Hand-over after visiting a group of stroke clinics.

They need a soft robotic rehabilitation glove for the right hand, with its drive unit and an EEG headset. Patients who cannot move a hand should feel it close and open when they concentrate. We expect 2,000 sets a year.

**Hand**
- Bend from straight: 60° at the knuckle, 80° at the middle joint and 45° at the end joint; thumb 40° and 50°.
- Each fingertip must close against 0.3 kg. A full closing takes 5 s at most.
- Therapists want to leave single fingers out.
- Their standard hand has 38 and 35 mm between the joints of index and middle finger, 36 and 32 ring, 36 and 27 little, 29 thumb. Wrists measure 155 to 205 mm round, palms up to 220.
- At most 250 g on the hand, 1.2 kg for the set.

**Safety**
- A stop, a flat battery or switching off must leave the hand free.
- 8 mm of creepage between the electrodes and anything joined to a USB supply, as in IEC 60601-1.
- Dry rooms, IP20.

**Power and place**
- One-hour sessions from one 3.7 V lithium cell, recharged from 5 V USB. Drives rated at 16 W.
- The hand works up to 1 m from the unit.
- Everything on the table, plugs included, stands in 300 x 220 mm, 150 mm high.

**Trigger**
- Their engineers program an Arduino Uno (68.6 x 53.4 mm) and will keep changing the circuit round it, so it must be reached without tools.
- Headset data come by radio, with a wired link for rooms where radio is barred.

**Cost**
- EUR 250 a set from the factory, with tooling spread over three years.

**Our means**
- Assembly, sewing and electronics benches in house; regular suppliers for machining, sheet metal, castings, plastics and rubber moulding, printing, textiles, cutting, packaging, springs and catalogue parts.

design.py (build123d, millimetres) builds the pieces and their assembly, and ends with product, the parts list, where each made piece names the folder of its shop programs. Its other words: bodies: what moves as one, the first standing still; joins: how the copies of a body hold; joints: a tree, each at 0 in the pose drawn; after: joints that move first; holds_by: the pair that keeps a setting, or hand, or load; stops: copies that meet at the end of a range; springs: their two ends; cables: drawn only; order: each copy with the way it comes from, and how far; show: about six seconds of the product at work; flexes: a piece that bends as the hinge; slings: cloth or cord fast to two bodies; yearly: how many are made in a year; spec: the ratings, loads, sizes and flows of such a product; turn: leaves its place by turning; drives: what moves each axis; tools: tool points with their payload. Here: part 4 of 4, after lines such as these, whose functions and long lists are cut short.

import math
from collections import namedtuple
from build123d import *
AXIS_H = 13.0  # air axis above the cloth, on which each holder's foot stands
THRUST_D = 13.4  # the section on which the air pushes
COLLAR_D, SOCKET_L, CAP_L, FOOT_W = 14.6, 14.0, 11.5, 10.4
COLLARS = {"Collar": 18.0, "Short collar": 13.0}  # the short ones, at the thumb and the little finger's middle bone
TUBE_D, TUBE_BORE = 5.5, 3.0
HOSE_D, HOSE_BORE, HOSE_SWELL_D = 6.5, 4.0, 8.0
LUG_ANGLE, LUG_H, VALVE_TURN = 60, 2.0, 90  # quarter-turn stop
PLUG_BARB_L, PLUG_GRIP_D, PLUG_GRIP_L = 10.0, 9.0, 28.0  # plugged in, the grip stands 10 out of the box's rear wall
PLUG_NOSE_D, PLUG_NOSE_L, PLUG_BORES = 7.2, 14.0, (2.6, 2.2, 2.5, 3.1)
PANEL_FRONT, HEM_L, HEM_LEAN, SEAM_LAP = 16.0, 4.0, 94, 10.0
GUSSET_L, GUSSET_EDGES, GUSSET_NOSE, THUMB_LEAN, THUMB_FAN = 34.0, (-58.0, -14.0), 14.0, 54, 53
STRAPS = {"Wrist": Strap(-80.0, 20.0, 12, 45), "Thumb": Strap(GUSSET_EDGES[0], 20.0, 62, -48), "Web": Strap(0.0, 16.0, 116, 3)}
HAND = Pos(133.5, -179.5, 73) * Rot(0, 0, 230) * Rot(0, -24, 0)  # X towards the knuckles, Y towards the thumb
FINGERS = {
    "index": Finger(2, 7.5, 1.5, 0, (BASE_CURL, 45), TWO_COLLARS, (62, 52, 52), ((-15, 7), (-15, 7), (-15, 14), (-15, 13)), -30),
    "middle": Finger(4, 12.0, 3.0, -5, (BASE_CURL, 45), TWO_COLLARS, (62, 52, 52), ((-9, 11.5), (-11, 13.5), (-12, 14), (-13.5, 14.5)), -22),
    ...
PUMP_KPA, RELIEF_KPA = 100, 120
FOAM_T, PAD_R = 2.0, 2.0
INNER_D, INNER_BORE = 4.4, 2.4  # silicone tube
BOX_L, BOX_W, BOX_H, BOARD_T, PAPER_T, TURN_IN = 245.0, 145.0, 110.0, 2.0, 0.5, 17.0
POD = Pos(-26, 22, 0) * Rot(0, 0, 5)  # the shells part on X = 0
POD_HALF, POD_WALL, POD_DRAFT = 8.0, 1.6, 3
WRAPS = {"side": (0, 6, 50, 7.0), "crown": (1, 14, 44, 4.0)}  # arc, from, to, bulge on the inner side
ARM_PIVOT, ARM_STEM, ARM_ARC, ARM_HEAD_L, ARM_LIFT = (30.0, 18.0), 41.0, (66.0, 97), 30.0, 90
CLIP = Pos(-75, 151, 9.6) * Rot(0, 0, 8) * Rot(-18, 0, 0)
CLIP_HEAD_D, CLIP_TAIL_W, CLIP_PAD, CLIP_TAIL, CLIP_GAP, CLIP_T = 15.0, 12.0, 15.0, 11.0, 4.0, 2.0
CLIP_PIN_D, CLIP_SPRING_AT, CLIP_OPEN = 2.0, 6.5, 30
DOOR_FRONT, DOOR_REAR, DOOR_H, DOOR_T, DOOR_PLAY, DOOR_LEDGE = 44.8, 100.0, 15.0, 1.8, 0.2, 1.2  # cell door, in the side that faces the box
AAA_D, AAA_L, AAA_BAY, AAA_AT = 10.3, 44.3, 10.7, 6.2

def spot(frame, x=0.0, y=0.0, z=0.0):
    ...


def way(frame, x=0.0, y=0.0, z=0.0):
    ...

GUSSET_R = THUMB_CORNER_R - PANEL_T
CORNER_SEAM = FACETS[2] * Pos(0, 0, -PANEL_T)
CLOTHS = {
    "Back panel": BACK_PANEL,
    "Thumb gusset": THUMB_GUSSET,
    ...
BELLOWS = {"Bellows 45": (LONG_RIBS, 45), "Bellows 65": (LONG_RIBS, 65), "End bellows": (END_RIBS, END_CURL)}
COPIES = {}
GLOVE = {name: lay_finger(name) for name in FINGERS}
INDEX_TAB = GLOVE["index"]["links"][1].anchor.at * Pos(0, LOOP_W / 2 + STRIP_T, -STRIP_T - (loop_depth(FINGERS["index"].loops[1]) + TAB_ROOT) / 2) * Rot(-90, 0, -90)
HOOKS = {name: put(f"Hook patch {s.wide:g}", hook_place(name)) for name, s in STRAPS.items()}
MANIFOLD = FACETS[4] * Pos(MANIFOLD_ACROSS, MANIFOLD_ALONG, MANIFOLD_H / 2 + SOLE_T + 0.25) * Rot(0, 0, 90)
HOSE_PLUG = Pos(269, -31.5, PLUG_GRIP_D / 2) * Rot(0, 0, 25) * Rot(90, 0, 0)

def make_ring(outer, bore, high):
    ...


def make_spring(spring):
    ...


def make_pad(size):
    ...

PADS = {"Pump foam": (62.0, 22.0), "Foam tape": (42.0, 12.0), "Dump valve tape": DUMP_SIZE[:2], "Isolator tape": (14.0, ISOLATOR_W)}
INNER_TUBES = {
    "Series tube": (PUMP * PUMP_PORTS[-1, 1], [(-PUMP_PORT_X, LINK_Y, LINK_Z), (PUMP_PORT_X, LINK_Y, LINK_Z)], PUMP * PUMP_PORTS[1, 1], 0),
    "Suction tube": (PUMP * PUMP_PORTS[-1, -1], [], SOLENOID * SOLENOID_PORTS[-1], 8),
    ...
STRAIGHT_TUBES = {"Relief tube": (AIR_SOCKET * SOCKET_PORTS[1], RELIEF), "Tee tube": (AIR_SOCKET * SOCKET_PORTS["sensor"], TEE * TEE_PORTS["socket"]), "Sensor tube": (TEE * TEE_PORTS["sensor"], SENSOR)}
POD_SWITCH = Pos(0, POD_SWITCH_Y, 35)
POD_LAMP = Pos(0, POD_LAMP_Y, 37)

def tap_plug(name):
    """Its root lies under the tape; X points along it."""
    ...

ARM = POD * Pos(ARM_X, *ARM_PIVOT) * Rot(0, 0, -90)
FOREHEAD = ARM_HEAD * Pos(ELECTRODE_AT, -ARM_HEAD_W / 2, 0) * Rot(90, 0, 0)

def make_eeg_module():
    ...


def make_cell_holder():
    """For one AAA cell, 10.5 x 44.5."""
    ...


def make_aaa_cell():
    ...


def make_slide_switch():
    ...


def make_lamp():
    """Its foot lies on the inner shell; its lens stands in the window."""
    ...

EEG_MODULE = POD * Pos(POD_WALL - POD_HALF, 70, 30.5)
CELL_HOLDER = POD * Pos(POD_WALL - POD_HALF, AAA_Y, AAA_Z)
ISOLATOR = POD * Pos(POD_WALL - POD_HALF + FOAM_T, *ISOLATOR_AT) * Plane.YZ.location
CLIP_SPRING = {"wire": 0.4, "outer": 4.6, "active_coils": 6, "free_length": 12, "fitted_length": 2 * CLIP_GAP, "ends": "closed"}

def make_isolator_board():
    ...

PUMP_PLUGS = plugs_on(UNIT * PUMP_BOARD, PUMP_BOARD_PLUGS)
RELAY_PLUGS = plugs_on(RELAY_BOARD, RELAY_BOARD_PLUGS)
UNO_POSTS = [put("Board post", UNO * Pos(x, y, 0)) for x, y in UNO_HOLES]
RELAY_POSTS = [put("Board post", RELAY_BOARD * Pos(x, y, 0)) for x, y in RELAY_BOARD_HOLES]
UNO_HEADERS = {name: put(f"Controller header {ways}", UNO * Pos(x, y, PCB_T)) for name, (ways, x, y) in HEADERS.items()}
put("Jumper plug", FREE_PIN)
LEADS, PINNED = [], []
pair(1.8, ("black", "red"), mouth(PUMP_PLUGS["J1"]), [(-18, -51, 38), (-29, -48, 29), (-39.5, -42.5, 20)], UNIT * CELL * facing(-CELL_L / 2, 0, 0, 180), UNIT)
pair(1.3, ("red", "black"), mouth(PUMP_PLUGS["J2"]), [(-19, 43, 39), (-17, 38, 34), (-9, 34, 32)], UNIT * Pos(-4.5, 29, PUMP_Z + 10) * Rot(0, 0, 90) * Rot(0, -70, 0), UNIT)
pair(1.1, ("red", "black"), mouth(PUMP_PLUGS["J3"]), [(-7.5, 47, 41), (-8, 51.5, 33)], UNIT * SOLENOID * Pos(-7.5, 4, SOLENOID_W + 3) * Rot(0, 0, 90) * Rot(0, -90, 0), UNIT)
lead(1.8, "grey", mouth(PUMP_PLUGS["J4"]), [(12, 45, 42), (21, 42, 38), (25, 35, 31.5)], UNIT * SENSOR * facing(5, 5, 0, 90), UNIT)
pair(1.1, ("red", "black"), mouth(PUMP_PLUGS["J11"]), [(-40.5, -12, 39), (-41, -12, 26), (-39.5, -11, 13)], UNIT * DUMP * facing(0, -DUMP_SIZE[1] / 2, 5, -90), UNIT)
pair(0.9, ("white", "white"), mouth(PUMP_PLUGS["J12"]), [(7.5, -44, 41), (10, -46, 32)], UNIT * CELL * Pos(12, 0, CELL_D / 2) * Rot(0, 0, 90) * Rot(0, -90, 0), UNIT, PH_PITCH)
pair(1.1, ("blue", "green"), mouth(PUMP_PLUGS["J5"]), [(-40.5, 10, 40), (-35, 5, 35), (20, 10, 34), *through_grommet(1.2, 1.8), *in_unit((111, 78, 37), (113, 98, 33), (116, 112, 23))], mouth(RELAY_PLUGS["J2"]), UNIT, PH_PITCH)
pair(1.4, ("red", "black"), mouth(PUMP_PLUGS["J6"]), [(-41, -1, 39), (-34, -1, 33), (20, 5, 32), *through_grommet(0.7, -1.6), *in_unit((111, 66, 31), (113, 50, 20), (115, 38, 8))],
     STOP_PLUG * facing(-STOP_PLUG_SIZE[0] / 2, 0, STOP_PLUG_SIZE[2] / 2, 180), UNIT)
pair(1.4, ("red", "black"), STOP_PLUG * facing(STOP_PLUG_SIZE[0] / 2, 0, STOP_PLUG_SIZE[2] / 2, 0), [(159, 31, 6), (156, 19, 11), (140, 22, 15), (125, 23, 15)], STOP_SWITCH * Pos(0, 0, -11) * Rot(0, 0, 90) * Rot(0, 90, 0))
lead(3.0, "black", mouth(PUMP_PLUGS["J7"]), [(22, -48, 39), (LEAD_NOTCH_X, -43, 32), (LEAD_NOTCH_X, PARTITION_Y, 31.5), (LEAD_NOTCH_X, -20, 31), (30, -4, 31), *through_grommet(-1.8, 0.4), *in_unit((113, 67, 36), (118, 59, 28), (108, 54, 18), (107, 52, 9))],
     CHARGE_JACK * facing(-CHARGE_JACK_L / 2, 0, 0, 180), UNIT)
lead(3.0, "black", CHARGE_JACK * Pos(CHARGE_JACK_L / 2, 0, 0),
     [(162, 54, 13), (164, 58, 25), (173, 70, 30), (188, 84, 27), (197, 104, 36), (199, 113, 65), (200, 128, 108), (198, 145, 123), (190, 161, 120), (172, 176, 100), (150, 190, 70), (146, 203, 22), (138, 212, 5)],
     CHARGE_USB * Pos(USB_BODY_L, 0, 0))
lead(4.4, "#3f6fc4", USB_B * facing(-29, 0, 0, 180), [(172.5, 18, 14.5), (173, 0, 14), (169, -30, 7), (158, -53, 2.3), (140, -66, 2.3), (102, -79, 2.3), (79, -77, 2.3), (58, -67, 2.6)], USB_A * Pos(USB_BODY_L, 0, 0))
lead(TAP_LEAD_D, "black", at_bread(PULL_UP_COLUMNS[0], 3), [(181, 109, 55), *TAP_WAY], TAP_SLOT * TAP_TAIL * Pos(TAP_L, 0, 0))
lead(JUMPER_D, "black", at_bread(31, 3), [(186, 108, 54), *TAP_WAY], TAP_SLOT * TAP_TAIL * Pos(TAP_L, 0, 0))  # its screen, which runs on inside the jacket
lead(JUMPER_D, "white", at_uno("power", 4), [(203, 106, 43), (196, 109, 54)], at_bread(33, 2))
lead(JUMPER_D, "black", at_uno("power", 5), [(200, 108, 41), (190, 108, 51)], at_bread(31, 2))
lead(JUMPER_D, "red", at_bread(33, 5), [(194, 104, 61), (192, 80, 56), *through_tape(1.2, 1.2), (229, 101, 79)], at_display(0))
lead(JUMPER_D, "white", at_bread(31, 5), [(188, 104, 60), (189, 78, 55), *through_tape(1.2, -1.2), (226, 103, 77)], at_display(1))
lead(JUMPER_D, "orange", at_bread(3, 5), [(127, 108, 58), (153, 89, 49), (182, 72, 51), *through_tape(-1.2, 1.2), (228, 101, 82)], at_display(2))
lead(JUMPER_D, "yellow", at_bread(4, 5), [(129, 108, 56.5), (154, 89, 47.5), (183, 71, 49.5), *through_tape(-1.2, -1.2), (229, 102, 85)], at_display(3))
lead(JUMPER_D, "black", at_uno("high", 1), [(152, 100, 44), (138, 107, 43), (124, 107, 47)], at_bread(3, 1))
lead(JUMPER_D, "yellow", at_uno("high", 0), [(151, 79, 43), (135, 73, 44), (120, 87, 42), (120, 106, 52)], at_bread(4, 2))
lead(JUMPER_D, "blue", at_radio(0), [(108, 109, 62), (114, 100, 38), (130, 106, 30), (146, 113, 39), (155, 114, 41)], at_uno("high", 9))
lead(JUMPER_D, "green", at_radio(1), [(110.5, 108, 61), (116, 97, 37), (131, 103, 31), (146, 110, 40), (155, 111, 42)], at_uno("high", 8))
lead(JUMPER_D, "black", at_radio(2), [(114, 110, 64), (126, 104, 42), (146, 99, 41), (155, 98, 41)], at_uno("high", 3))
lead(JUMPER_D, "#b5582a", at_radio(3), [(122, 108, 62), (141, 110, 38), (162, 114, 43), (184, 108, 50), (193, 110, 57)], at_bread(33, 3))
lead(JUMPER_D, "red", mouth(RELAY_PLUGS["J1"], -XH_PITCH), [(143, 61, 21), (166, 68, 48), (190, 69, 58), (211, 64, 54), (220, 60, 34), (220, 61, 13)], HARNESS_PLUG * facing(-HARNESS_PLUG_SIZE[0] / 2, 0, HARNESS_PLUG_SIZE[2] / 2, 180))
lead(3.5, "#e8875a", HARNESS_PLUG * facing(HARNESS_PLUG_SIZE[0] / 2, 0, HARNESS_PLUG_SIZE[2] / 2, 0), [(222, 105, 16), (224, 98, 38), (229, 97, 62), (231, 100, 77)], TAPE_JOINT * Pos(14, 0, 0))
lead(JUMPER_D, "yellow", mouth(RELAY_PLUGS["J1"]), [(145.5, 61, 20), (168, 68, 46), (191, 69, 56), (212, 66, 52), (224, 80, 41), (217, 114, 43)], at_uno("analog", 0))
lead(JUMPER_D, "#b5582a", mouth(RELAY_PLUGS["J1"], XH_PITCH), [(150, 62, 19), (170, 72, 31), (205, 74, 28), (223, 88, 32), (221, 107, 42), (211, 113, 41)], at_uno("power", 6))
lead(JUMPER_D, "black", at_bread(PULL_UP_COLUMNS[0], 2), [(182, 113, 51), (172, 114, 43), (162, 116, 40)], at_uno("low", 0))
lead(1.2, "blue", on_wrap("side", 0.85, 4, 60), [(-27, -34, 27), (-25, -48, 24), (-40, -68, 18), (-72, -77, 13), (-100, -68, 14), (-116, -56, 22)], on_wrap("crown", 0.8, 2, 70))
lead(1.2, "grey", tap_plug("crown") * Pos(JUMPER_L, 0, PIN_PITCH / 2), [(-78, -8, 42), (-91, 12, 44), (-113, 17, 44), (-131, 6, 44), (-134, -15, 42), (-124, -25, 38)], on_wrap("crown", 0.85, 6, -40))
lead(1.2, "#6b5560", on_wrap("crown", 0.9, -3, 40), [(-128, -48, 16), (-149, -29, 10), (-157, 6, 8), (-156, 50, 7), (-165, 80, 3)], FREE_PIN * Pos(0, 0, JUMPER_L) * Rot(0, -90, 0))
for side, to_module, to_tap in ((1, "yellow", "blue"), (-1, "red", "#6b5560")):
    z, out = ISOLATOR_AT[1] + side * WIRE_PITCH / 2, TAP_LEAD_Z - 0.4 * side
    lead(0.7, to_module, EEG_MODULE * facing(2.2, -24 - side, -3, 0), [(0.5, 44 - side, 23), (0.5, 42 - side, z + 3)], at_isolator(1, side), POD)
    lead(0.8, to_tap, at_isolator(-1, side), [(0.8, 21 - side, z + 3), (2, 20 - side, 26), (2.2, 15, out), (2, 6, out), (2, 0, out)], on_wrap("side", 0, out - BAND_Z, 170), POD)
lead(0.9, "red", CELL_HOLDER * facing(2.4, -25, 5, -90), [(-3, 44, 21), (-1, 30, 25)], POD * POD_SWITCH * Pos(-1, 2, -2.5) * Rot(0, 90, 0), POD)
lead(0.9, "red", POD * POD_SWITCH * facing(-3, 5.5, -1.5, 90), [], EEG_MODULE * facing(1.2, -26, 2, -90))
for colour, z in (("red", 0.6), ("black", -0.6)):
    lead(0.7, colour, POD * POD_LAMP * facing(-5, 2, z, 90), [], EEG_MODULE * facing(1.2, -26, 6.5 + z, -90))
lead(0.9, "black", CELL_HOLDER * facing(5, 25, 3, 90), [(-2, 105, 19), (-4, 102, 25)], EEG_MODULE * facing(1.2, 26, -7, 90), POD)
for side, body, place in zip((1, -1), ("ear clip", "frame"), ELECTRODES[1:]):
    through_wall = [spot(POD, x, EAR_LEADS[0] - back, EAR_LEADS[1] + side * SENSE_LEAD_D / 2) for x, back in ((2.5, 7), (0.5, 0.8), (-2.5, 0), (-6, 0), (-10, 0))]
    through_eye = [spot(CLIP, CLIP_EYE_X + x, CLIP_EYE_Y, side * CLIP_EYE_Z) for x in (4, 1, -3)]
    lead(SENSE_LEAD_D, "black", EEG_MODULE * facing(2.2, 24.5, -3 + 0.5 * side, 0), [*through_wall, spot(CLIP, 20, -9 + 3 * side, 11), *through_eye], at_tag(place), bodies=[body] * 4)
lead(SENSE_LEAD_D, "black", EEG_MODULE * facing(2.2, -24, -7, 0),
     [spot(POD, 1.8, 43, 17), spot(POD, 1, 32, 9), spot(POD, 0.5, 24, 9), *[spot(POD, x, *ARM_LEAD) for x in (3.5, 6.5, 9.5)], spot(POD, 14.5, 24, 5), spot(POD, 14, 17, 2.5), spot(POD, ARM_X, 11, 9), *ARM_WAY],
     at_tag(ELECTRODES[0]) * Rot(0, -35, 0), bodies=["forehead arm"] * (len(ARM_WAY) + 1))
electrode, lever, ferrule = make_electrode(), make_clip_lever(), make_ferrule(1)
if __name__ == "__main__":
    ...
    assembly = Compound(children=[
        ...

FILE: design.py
        ISOLATOR * Pos(0, 0, -FOAM_T) * make_pad(PADS["Isolator tape"]),  # Isolator tape-1
        ISOLATOR * make_isolator_board(),  # Isolator board-1
        CLIP * Pos(-CLIP_TAIL_W / 2, 0, 0) * Rot(0, 90, 0) * make_ring(CLIP_PIN_D, 0, CLIP_TAIL_W),  # Clip pin-1
        *[CLIP * Rot(0, turn, 0) * lever for turn in (180, 0)],  # Ear clip lever
        CLIP * Pos(0, CLIP_SPRING_AT, -CLIP_GAP) * make_spring(CLIP_SPRING),  # Clip spring-1
        EEG_MODULE * make_eeg_module(),  # EEG module-1
        CELL_HOLDER * make_cell_holder(),  # Cell holder-1
        CELL_HOLDER * Pos(AAA_AT, AAA_L / 2, 0) * Rot(90, 0, 0) * make_aaa_cell(),  # Headset cell-1
        POD * POD_SWITCH * make_slide_switch(),  # Headset switch-1
        POD * POD_LAMP * make_lamp(),  # Headset lamp-1
    ])


# ================================================================ the product
BLACK, BLUE_CLOTH, WHITE, STEEL = "#1d1e20 plastic", "#2f5fc0 fabric", "#f4f4f2 plastic", "stainless steel"
PUMP_NAME = "two-head diaphragm air pump 12 V 1.1 A, 5 L/min, +100 kPa, -90 kPa, suppressed motor"
UNO_NAME, USB_NAME, CHARGE_NAME = "Arduino Uno R3 controller board 5 V", "USB lead, A to B, 0.5 m", "USB-A charging lead 5 V"
LINKS = [(name, k, link) for name, parts in GLOVE.items() for k, link in enumerate(parts["links"])]
TUBES = {name: f"{name.title()} tube-1" for name in FINGERS}
ROOTS = {name: "thumb saddle" if name == "thumb" else "frame" for name in FINGERS}
THUMB, THUMB_SWING = GLOVE["thumb"], HEM_LEAN - THUMB_LEAN


def made(name, material, finish, **more):
    return {name: {"folder": name.lower().replace(" ", "_"), "material": material, "finish": finish, **more}}


def bought(name, what, finish=None, **more):
    return {name: {"bought": what, **({"finish": finish} if finish else {}), **more}}


def merged(*entries):
    return {name: piece for entry in entries for name, piece in entry.items()}


def names(piece, count=None):
    return [f"{piece}-{k + 1}" for k in range(count or len(COPIES[piece]))]


def before(name, k):
    """The body and the holder on the wrist side of a finger's joint."""
    links = GLOVE[name]["links"]
    return (links[k - 1].joint, links[k - 1].holder.copy) if k else (ROOTS[name], GLOVE[name]["socket"].copy)


def step(copies, direction, travel=30):
    return {"put": [copies] if isinstance(copies, str) else copies, "from": list(direction), "travel": travel}


def laid(copy, how="threaded"):
    return {"put": [copy], "in_place": how}


def finger_body(name, k):
    links = GLOVE[name]["links"]
    further = [links[k + 1].bellows.copy, links[k + 1].strip.copy] if k + 1 < len(links) else [GLOVE[name]["hood"].copy]
    return [links[k].holder.copy, links[k].anchor.copy, links[k].loop.copy, *further] + ["Index tab-1"] * ((name, k) == ("index", 1))


def sewing_steps(name):
    """All sewing is done before an actuator comes near the needle."""
    parts = GLOVE[name]
    anchors = [parts["anchor"], *[link.anchor for link in parts["links"]]]
    return [*[laid(link.strip.copy) for link in parts["links"]], *[step(a.copy, way(a.at, z=1), 10) for a in anchors], *[laid(link.loop.copy) for link in parts["links"]], laid(parts["hood"].copy)]


def actuator_steps(name):
    """The actuator is cemented and leak-tested aside, then cemented onto its anchors."""
    parts = GLOVE[name]
    chain = [{"put": [parts["socket"].copy]}, *[step(item.copy, way(item.at, 1), 24) for link in parts["links"] for item in (link.bellows, link.holder)], step(parts["link"].copy, way(parts["link"].at, -1), 12)]
    valve = {"group": f"{name} valve", "steps": [{"put": [parts["valve"].copy, parts["plug"].copy]}]}
    out = way(parts["socket"].at * Rot(0, sum(link.turn for link in parts["links"]) / 2, 0), z=1)
    return [{"group": f"{name} actuator", "steps": [*chain, valve, step(f"@{name} valve", way(parts["valve"].at, -1), 14)]},
            {"put": [f"@{name} actuator"], "path": [list(out * 15), list(way(HAND, y=60) if name == "thumb" else out * 25)]}]


def torque(link, kpa):
    """N m at a joint: the pressure on the bellows' mean section (14.1 N at 100 kPa), times its height above the middle of the strip that holds it back."""
    return round(kpa * math.pi * THRUST_D**2 / 4 * link.lever / 1e6, 3)


def hand(share, fingers):
    return {link.joint: -link.turn * share for name, _, link in LINKS if name in fingers}


UP, DOWN, HELD_OPEN = (0, 0, 1), (0, 0, -1), ("middle", "ring", "little")
LONG_FINGERS = ("index", *HELD_OPEN)
PINCH = {"index base": 6, "index middle": 15, "index end": -20, "thumb base": -35, "thumb end": -20}
POD_X, CLIP_UP = way(POD, 1), way(CLIP, z=1)

product = {
    "name": "Soft robotic rehabilitation glove with pump unit and EEG headset",
    "yearly": 2000,  # therapy equipment: series mouldings, and a trigger box that is wired by hand
    "pieces": merged(
        *[made(name, "fabric", BLUE_CLOTH if "strip" in name or "tab" in name else "#141416 fabric") for name in CLOTHS],
        *[bought(HOOKS[name].piece, f"sew-on hook tape {s.wide:g} mm, cut to length", "#141416 fabric", material="fabric") for name, s in STRAPS.items()],
        *[made(name, "PVC", "#1d1e20 plastic", flexible=True) for name in BELLOWS],
        *[made(name, "ABS", "#2a2c31 plastic") for name in ("Inlet socket", *COLLARS, "Tip cap", "Anchor", "Manifold shell", "Manifold cap")],
        made("Air socket", "acetal (POM)", WHITE),
        made("Manifold band", "ABS", "#5b8be0 plastic"),
        *[bought(name, "plastic stopcock, quarter turn, barbs for 3 mm bore, 2 bar, with a vent groove milled into its plug", WHITE, material="acetal (POM)") for name in ("Valve body", "Valve plug")],
        made("Hose plug", "acetal (POM)", WHITE),
        *[bought(f"{name} tube", "rubber air tube 5.5 x 3", "#1d1e20 rubber", material="rubber", tube=TUBE_D) for name in ("Index", "Middle", "Ring", "Little", "Thumb", "Link")],
        bought("Hose", "rubber air hose 6.5 x 4", "#2b2c2c rubber", material="rubber", tube=HOSE_D),
        bought("Plug O-ring", "ORING 5x1.5", material="rubber NBR"),
        made("Case base", "PC-ABS V0", "#2c2d36 plastic"),
        made("Case lid", "PC-ABS V0", "#2c2d36 plastic"),
        *[bought(name, "TAPPING 2.9x9.5") for name in ("Case screw", "Saddle screw")],
        *[bought(name, "TAPPING 2.2x6.5") for name in ("Pod screw", "Arm screw")],
        bought("Foot", "FOOT 10x3"),
        bought("Unit pad", "self-adhesive hook-and-loop pad pair 25 x 25", "#141416 fabric", material="fabric"),
        bought("Light pipe", "flanged light pipe for a 3 mm hole", "clear", material="PC"),
        *[made(name, "foam", "dark grey foam") for name in PADS],
        bought("Pump head", PUMP_NAME, BLACK, material="ABS", grams=38),
        bought("Pump motor", PUMP_NAME, "zinc steel", material="steel DC01", grams=52),
        bought("Motor sleeve", "rubber sleeve for a 22 mm motor, 16 long", "black rubber", material="rubber"),
        bought("Motor saddle", "two-hole pipe saddle 26 mm", "zinc steel", material="steel DC01"),
        bought("Dump valve", "normally open 2/2 solenoid air valve 12 V 0.7 W, -100 to 150 kPa", "zinc steel", grams=9),
        bought("Tee", "barbed tee for 2.4 mm bore", WHITE, material="PP"),
        bought("Reversing valve", "4/2 solenoid air valve 12 V 1.8 W", "zinc steel", grams=32),
        bought("Silencer", "porous plastic silencer and filter, push-on", WHITE, material="HDPE", grams=0.4),
        bought("Relief valve", f"air relief valve {RELIEF_KPA} kPa", "brass", grams=4),
        bought("Pressure sensor", "air pressure sensor -100 to 200 kPa, 2.5 to 5.5 V, ratiometric", BLACK, grams=2),
        bought("Battery", "18650 lithium-ion battery 3.7 V 3.4 Ah 7 A with protection board and thermistor", "#3a8f5a plastic", grams=50),
        *[bought(name, "silicone tube 4.4 x 2.4", "#e6e6e0 rubber", material="silicone", tube=INNER_D) for name in (*INNER_TUBES, *STRAIGHT_TUBES)],
        bought("Grommet", "rubber cable grommet 9.5 x 7", "black rubber", material="rubber"),
        bought("Cable tie", "nylon cable tie 2.5 mm", BLACK, material="PA6"),
        made("Pump board", "FR4", "#1f6b3a plastic"),
        made("Relay board", "FR4", "#b58a2e plastic"),
        bought("Touch key spring", "capacitive touch key spring 7 x 9", STEEL, grams=0.2),
        bought("Cell plug", "XT30 connector pair, keyed, 15 A", "#e2b818 plastic", grams=2),
        *[bought(f"Plug {ways}-way", f"JST XH {ways}-way connector pair, keyed, 3 A", "#efe9d8 plastic", grams=0.5) for ways in (2, 3, 4)],
        bought("Signal plug", "JST PH 2-way connector pair, keyed, 2 A", "#efe9d8 plastic", grams=0.3),
        made("Box tray", "card", "#eef0f3 card"),
        made("Box wrap", "card", "#27347f card", flexible=True),
        made("Circuit cover", "PC", "clear"),
        bought("Stop switch", "latching stop switch 3 A 24 V, for a cut-out 11 x 7", BLACK, grams=2),
        bought("Stop plug", "JST SM 2-way in-line connector pair, keyed and latched, 3 A", BLACK, grams=1),
        bought("Charge jack", "in-line USB-C socket and plug, 5 V 3 A, with 5.1 k sink resistors", BLACK, grams=5),
        bought("Board post", "self-adhesive nylon board post 6 mm", WHITE, material="PA6"),
        bought("Controller", UNO_NAME, "#16607a paint", grams=15),
        *[bought(f"Controller {part}", UNO_NAME, BLACK, grams=1.2) for part in ("header 10", "header 8", "header 6", "chip", "jack")],
        bought("Controller USB socket", UNO_NAME, STEEL, grams=3),
        *[bought(name, USB_NAME, "#4f7cc9 plastic", grams=5) for name in ("USB-B plug", "USB-A plug")],
        bought("USB-A shell", USB_NAME, STEEL, grams=2),
        bought("Charge plug", CHARGE_NAME, BLACK, grams=5),
        bought("Charge plug shell", CHARGE_NAME, STEEL, grams=2),
        bought("Relay", "relay SRD-05VDC, coil 5 V 70 mA", "#28394d plastic", grams=9),
        bought("Breadboard", "solderless breadboard strip, 500 points, self-adhesive", "#e9e9e4 plastic", grams=42),
        bought("Pull-up resistor", "axial resistor 2k2 0.25 W, DIN 0207", "#c9b48a paint", grams=0.2),
        bought("Display module", "OLED display module 5 V, I2C", "#121214 plastic", grams=10),
        bought("Radio module", "Bluetooth serial module 5 V", "#8d8470 plastic", grams=3),
        bought("Jumper plug", "jumper wire plug 2.54 mm", BLACK, grams=0.15),
        *[bought(name, "PVC insulating tape", "#2c45ad plastic", material="PVC") for name in ("Harness tape", "Side tape", "Crown tape")],
        bought("Harness plug", "in-line connector pair, keyed and latched, 3 A", "#e9b9b4 plastic", grams=1.5),

        bought("Tap plug", "jumper wire housing 2.54 mm, 2-way", "#55575a plastic", grams=0.2),
        bought("Tap socket", "2-way lead socket, taped", "#2c45ad plastic", grams=1),
        *[made(name, "ABS", "#262726 plastic") for name in ("Pod inner shell", "Pod outer shell", "Cell door", "Arm cap", "Ear clip lever")],
        made("Headband", "PC", "#262726 plastic"),
        made("Forehead arm", "PA6-GF30", "#262726 plastic"),
        bought("Wave washer", "wave spring washer 10.5 x 15, 25 N at 0.8", "blackened steel", material="spring steel", flexible=True),
        made("Electrode", "stainless steel 316", "silver"),
        *[bought(name, f"crimp stop ferrule for {what}", "brass", material="brass C260") for name, what in (("Lead ferrule", "a 0.9 mm lead"), ("Twin ferrule", "two 0.9 mm leads"))],
        bought("Lead grommet", "rubber cable grommet 3.2 x 1.8", "black rubber", material="rubber"),
        made("Isolator board", "FR4", "#1f6b3a plastic"),
        bought("Clip pin", "ISO2338 2x12", "blackened steel"),
        *[made(name, "stainless steel 304", STEEL) for name in ("Clip spring", "Plug spring")],
        bought("EEG module", "single-channel EEG module with Bluetooth radio 1.5 V 80 mA", "#1f6b3a paint", grams=6),
        bought("Cell holder", "AAA cell holder with leads", BLACK, grams=3),
        bought("Headset cell", "CELL AAA"),
        bought("Headset switch", "slide switch 0.3 A", "#55575a plastic", grams=1),
        bought("Headset lamp", "pilot LED 2 mm in a holder, 2 V 2 mA", "#9aa3ad plastic", grams=0.2),
    ),
    "bodies": {
        "frame": ["Box tray-1"],
        "thumb saddle": [*[item.copy for item in (THUMB["socket"], THUMB["anchor"], THUMB["link"], THUMB["valve"], THUMB["links"][0].bellows, THUMB["links"][0].strip, HOOKS["Thumb"])], "Thumb gusset-1"],
        **{link.joint: finger_body(name, k) for name, k, link in LINKS},
        **{f"{name} valve": [parts["plug"].copy] for name, parts in GLOVE.items()},
        "forehead arm": ["Forehead arm-1", "Electrode-1"],
        "ear clip": ["Ear clip lever-2", "Electrode-2", "Lead ferrule-2"],
    },
    "joins": [
        *[["Back panel-1", name, "sew"] for name in ("Cuff binding-1", "Front binding-1", "Thumb gusset-1", *[f"{name} strap-1" for name in STRAPS])],
        *[["Thumb gusset-1" if name == "Thumb" else "Back panel-1", hook.copy, "sew"] for name, hook in HOOKS.items()],
        ["Back panel-1", "Manifold band-1", "glue"],
        *[[link.bellows.copy, holder, "glue"] for name, k, link in LINKS for holder in (before(name, k)[1], link.holder.copy)],
        *[[link.anchor.copy, link.holder.copy, "glue"] for _, _, link in LINKS],
        *[[link.strip.copy, GLOVE[name]["links"][k - 1].strip.copy, "sew"] for name, k, link in LINKS if k],
        # A cap's anchor is sewn through its loop to the strip and the hood.
        *[join for name, k, link in LINKS for strip in [GLOVE[name]["links"][k + (link.holder.piece in COLLARS)].strip] for join in (
            [link.loop.copy, strip.copy, "sew"], [link.anchor.copy, (strip if link.holder.piece in COLLARS else link.loop).copy, "sew"])],
        *[join for name, parts in GLOVE.items() for join in (
            [parts["links"][0].strip.copy, "Thumb gusset-1" if name == "thumb" else "Back panel-1", "sew"], [parts["anchor"].copy, "Thumb gusset-1" if name == "thumb" else "Front binding-1", "sew"],
            [parts["anchor"].copy, parts["socket"].copy, "glue"], [parts["hood"].copy, parts["links"][-1].loop.copy, "sew"], [parts["hood"].copy, parts["links"][-1].strip.copy, "sew"],
            [parts["link"].copy, parts["socket"].copy, "press"], [parts["link"].copy, parts["valve"].copy, "press"], [TUBES[name], parts["valve"].copy, "press"],
            [TUBES[name], "Manifold cap-1" if name == "thumb" else "Manifold shell-1", "glue"])],
        ["Index tab-1", GLOVE["index"]["links"][1].loop.copy, "sew"],
        *[["Manifold band-1", name, "glue"] for name in ("Manifold shell-1", "Manifold cap-1")],
        ["Hose-1", "Manifold cap-1", "glue"], ["Hose-1", "Hose plug-1", "press"],
        *[["Case base-1", name, "glue"] for name in (*names("Foot", 4), *names("Unit pad", 2), "Pump foam-1", *names("Foam tape", 2), "Dump valve tape-1")],
        ["Pump foam-1", "Pump head-1", "glue"], ["Foam tape-1", "Battery-1", "glue"], ["Foam tape-2", "Reversing valve-1", "glue"], ["Dump valve tape-1", "Dump valve-1", "glue"],
        ["Light pipe-1", "Case lid-1", "glue"], ["Motor sleeve-1", "Pump motor-1", "press"],
        *[[f"{tube} tube-1", part, "press"] for tube, parts in {
            "Series": ["Pump head-1"], "Suction": ["Pump head-1", "Reversing valve-1"], "Pressure": ["Pump head-1", "Reversing valve-1"], "Outlet": ["Reversing valve-1", "Air socket-1"],
            "Tee": ["Air socket-1", "Tee-1"], "Sensor": ["Tee-1", "Pressure sensor-1"], "Dump": ["Tee-1", "Dump valve-1"], "Relief": ["Air socket-1", "Relief valve-1"]}.items() for part in parts],
        ["Silencer-1", "Reversing valve-1", "press"], ["Plug spring-1", "Air socket-1", "press"],
        *[["Pump board-1", name, "solder"] for name in (*[plug.copy for plug in PUMP_PLUGS.values()], *names("Touch key spring", 3))],
        *[["Relay board-1", name, "solder"] for name in (*[plug.copy for plug in RELAY_PLUGS.values()], "Relay-1")],
        *[["Box tray-1", name, "glue"] for name in ("Box wrap-1", "Breadboard-1", "Radio module-1", *names("Board post"), *names("Unit pad", 2))],
        ["Display module-1", "Box wrap-1", "glue"], ["Stop switch-1", "Box tray-1", "glue"], ["Tap socket-1", "Box wrap-1", "glue"],  # the tap socket is taped on
        *[[name, "Box tray-1", "rests"] for name in ("Stop plug-1", "Charge jack-1", "Harness plug-1")],
        ["Circuit cover-1", "Box wrap-1", "rests"],  # it lifts off by hand
        *[[post.copy, board, "snap"] for posts, board in ((UNO_POSTS, "Controller-1"), (RELAY_POSTS, "Relay board-1")) for post in posts],
        *[[plug.copy, socket, "press"] for plug, socket in PINNED], ["Pull-up resistor-1", "Breadboard-1", "press"],  # these and the USB plug are held by contact springs, and pull out by hand
        *[["Controller-1", name, "solder"] for name in (*[h.copy for h in UNO_HEADERS.values()], "Controller chip-1", "Controller jack-1", "Controller USB socket-1")],
        ["USB-B plug-1", "Controller USB socket-1", "press"],
        *[["Pod inner shell-1", name, "glue"] for name in ("EEG module-1", "Cell holder-1", "Headset switch-1", "Headset lamp-1", "Isolator tape-1")], ["Isolator tape-1", "Isolator board-1", "glue"],
        ["Cell door-1", "Pod outer shell-1", "snap"],
        ["Ear clip lever-1", "Clip pin-1", "glue"],
        *[["Headband-1", name, "glue"] for name in ("Side tape-1", "Crown tape-1")], ["Tap plug-1", "Side tape-1", "glue"], ["Tap plug-2", "Crown tape-1", "glue"],
        ["Electrode-1", "Forehead arm-1", "glue"], ["Electrode-2", "Ear clip lever-2", "glue"], ["Electrode-3", "Ear clip lever-1", "glue"],
    ],
    "joints": [
        # The thumb's saddle joint is the wearer's own: the thumb strap ties the gusset to the ball of the thumb, and holds it opposite the index.
        {"name": "thumb saddle", "type": "hinge", "on": "frame", "moves": "thumb saddle", "at": list(spot(CORNER_SEAM, 0, FINGERS["thumb"].along, -GUSSET_R)), "axis": list(way(CORNER_SEAM, y=1)),
         "range": [0, THUMB_SWING], "after": hand(1, LONG_FINGERS), "flexes": TUBES["thumb"], "holds_by": "hand"},
        # Each finger hinge is the strip, over the wearer's joint; the bellows stretches and folds above it.
        *[{"name": link.joint, "type": "hinge", "on": before(name, k)[0], "moves": link.joint, "at": list(link.pivot.position), "axis": list(way(link.pivot, y=1)),
           "range": [-link.turn, link.most - link.turn], "flexes": link.bellows.copy} for name, k, link in LINKS],
        *[{"name": f"{name} valve", "type": "hinge", "on": ROOTS[name], "moves": f"{name} valve", "at": list(parts["valve"].at.position), "axis": list(way(parts["valve"].at, z=1)),
           "range": [0, VALVE_TURN], "holds_by": [parts["plug"].copy, parts["valve"].copy]} for name, parts in GLOVE.items()],
        {"name": "forehead arm", "type": "hinge", "on": "frame", "moves": "forehead arm", "at": list(ARM.position), "axis": list(-POD_X), "range": [0, ARM_LIFT], "holds_by": ["Wave washer-1", "Forehead arm-1"]},
        {"name": "ear clip", "type": "hinge", "on": "frame", "moves": "ear clip", "at": list(CLIP.position), "axis": list(way(CLIP, -1)), "range": [0, CLIP_OPEN], "holds_by": "hand"},
    ],
    "stops": [
        *[{"joint": f"{name} valve", "at": at, "between": [parts["plug"].copy, parts["valve"].copy]} for name, parts in GLOVE.items() for at in (0, VALVE_TURN)],
        *[{"joint": "forehead arm", "at": at, "between": ["Forehead arm-1", "Pod outer shell-1"]} for at in (0, ARM_LIFT)],
        {"joint": "ear clip", "at": 0, "between": ["Electrode-2", "Electrode-3"]},
        {"joint": "ear clip", "at": CLIP_OPEN, "between": ["Ear clip lever-2", "Ear clip lever-1"]},
    ],
    "slings": [*[[link.strip.copy, before(name, k)[0], link.joint] for name, k, link in LINKS], *[[name, "frame", "thumb saddle"] for name in ("Thumb gusset-1", "Thumb strap-1")]],
    "springs": [{"copy": "Clip spring-1", "from": ["frame", list(spot(CLIP, 0, CLIP_SPRING_AT, -CLIP_GAP))], "to": ["ear clip", list(spot(CLIP, 0, CLIP_SPRING_AT, CLIP_GAP))]}],
    # Rated at the pump's pressure; a finger that is pushed back holds until the relief valve opens.
    # The torques are those at the resting curl: the bellows' own spring helps to close a straight finger and to open a fist. One pump moves all open fingers together
    "drives": [{"joint": link.joint, "by": [link.bellows.copy, link.holder.copy], "rated": torque(link, PUMP_KPA), "peak": torque(link, RELIEF_KPA), "speed": link.speed} for _, _, link in LINKS],
    "tools": [{"on": parts["links"][-1].holder.copy, "at": list(spot(parts["links"][-1].holder.at, CAP_L / 2)), "payload_kg": 0.3} for parts in GLOVE.values()],
    "cables": LEADS,
    "order": [
        {"put": ["Box tray-1"]},
        laid("Box wrap-1", "wound"),
        step("Stop switch-1", (0, -1, 0)),
        step(names("Board post"), UP, 120),
        {"group": "controller", "steps": [{"put": ["Controller-1", *[h.copy for h in UNO_HEADERS.values()], "Controller chip-1", "Controller jack-1", "Controller USB socket-1"]}]},
        step("@controller", UP, 120),
        step("USB-B plug-1", (0, -1, 0), 15),
        {"group": "relay board", "steps": [{"put": ["Relay board-1"]}, step(["Relay-1", *[plug.copy for plug in RELAY_PLUGS.values()]], UP)]},
        step("@relay board", UP, 120), step("Harness plug-1", UP, 120),
        {"put": ["Breadboard-1", "Display module-1", "Radio module-1"], "path": [[0, -20, 0], [0, 0, 90]]},
        {"put": ["Pull-up resistor-1"], "path": [[0, -10, 0], [0, 0, BOX_H]]},
        *[{"put": [plug.copy], "path": [list(way(plug.at, z=10)), [0, 0, BOX_H]]} for plug, _ in sorted(PINNED, key=lambda pinned: pinned[0].at.position.Z)],
        laid("Harness tape-1", "wound"),  # round the display's four jumpers, which carry it

        step("Tap socket-1", (0, -1, 0)),
        {"group": "pump unit", "steps": [
            {"put": ["Case base-1"]}, step(["Pump foam-1", *names("Foam tape", 2), "Dump valve tape-1"], UP, 45),
            {"group": "pump", "steps": [{"put": ["Pump head-1", "Pump motor-1"]}, step("Motor sleeve-1", (0, 1, 0))]}, step("@pump", UP, 45),
            step("Motor saddle-1", UP, 40), step(names("Saddle screw", 2), UP, 40), step(["Battery-1", "Dump valve-1"], UP, 45),
            {"group": "reversing valve", "steps": [{"put": ["Reversing valve-1"]}, step("Silencer-1", (1, 0, 0))]}, step("@reversing valve", UP, 40),
            {"group": "air socket", "steps": [
                {"put": ["Air socket-1"]}, step("Plug spring-1", (0, 1, 0)), *[step(name, (0, -1, 0)) for name in ("Tee tube-1", "Tee-1")], *[step(name, (1, 0, 0)) for name in ("Relief tube-1", "Relief valve-1", "Sensor tube-1", "Pressure sensor-1")]]},
            *[laid(f"{tube} tube-1") for tube in ("Suction", "Pressure", "Series")], step("@air socket", UP), laid("Outlet tube-1"), laid("Dump tube-1"), step("Grommet-1", UP), laid("Cable tie-1", "tied"),
            {"group": "pump board", "steps": [{"put": ["Pump board-1"]}, step([*[plug.copy for plug in PUMP_PLUGS.values()], *names("Touch key spring", 3)], UP)]},
            step("@pump board", UP),  # its leads are plugged in now, while it lies open on the posts
            {"group": "lid", "steps": [{"put": ["Case lid-1"]}, step("Light pipe-1", UP, 15)]},
            step("@lid", UP), step(names("Case screw", 4), DOWN, 50), step([*names("Foot", 4), *names("Unit pad", 2)], DOWN, 10)]},
        step("@pump unit", UP, 120), step(["Stop plug-1", "Charge jack-1"], UP, 120), step("Circuit cover-1", UP, 120),
        step(["USB-A plug-1", "USB-A shell-1"], UP), step(["Charge plug-1", "Charge plug shell-1"], UP),
        {"group": "glove", "steps": [
            {"put": ["Back panel-1"]}, step("Cuff binding-1", way(HAND, -1)), step("Front binding-1", way(HAND, 1)), step("Thumb gusset-1", way(HAND, 1), 80),
            *[s for name, hook in HOOKS.items() for s in (step(hook.copy, way(hook.at, z=1), 10), laid(f"{name} strap-1"))],
            *[s for name in FINGERS for s in sewing_steps(name)], step("Index tab-1", way(INDEX_TAB, z=1)),
            *[s for name in reversed(FINGERS) for s in actuator_steps(name)],
            {"group": "manifold", "steps": [{"put": ["Manifold shell-1"]}, step("Manifold band-1", way(MANIFOLD, -1)), step("Manifold cap-1", way(MANIFOLD, -1))]},
            step("@manifold", way(MANIFOLD, z=1)), *[laid(tube) for tube in TUBES.values()]]},
        step("@glove", UP, 100),
        laid("Hose-1"),
        {"group": "hose plug", "steps": [{"put": ["Hose plug-1"]}, step("Plug O-ring-1", way(HOSE_PLUG, 1), 10)]},
        step("@hose plug", way(HOSE_PLUG, 1), 15),
        {"group": "upper lever", "steps": [{"put": ["Ear clip lever-2"]}, step(["Electrode-2", "Lead ferrule-2"], -CLIP_UP)]},
        {"group": "ear clip", "steps": [{"put": ["Ear clip lever-1"]}, *[step(name, CLIP_UP) for name in ("Electrode-3", "Lead ferrule-3", "Clip spring-1", "@upper lever")], step("Clip pin-1", way(CLIP, 1), 15)]},
        step("@ear clip", UP),
        {"group": "headset", "steps": [
            {"put": ["Pod inner shell-1"]}, step(["EEG module-1", "Cell holder-1", "Headset switch-1", "Headset lamp-1", "Isolator tape-1", "Lead grommet-1"], POD_X),
            step(["Isolator board-1", "Twin ferrule-1"], POD_X), step("Headband-1", POD_X, 12),
            {"group": "outer shell", "steps": [{"put": ["Pod outer shell-1"]}, step("Lead ferrule-1", -POD_X)]}, step("@outer shell", POD_X, 15),
            step(names("Pod screw", 3), -POD_X, 15),
            {"group": "arm", "steps": [{"put": ["Forehead arm-1"]}, step("Electrode-1", way(ARM * FOREHEAD, z=1), 10)]},
            step("@arm", POD_X, 10), step("Wave washer-1", POD_X), step("Arm cap-1", POD_X), step("Arm screw-1", POD_X),
            laid("Side tape-1", "wound"), laid("Crown tape-1", "wound"), *[step(copy, way(tap_plug(name), 1), 14) for copy, name in zip(names("Tap plug", 2), WRAPS)], step("Headset cell-1", POD_X),
            {"put": ["Cell door-1"], "turn": {"at": list(spot(POD, POD_HALF, DOOR_REAR)), "axis": list(UP), "angle": 25}, "path": [list(way(POD, 1.3, -2.7)), list(way(POD, 12))]}]},
        step("@headset", UP, 60), step("Jumper plug-1", UP),
    ],
    "show": [
        {"move": hand(1, LONG_FINGERS), "seconds": 1.6},
        {"move": {"thumb saddle": THUMB_SWING}, "seconds": 0.5},
        # Left alone, a finger that is shut off vents and rests half bent; here three are held straight by hand, clear of the pinch
        {"move": hand(1, ("thumb",)) | {f"{name} valve": VALVE_TURN for name in HELD_OPEN}, "seconds": 1.8},
        {"move": PINCH, "seconds": 1.6},
        {"move": {f"{name} valve": 0 for name in HELD_OPEN}, "seconds": 0.4},
        {"move": hand(0, HELD_OPEN), "seconds": 1.6},
    ],
    "spec": {
        "grams": 930,
        # The pressure sensor stops the pump at each end of a stroke: it fills the glove's 110 ml in 4 s and empties it in 5, and each stretch is held for 5 s or more.
        # With the valve coils on holding current, the mean is 4.4 W at the fastest setting, and the case's inside stays within 20 K of the room.
        "volts": 3.7, "watts": 16, "ip": 20, "run_hours": 1,
        "loads": [{"in": name, "bar": RELIEF_KPA / 100} for name in ("Manifold shell-1", "Air socket-1", "Collar-1")],
        "flows": [
            *[{"of": "air", "bar": PUMP_KPA / 100, "in": list(spot(HOSE_PLUG, PLUG_GRIP_L + PLUG_NOSE_L - 1)), "out": list(spot(parts["links"][-1].holder.at, CAP_L / 2, 0, AXIS_H)),
               "open": {f"{name} valve": 0}, "shut": {f"{name} valve": VALVE_TURN}, "bore": 1.5} for name, parts in GLOVE.items()],
        ],
    },
}
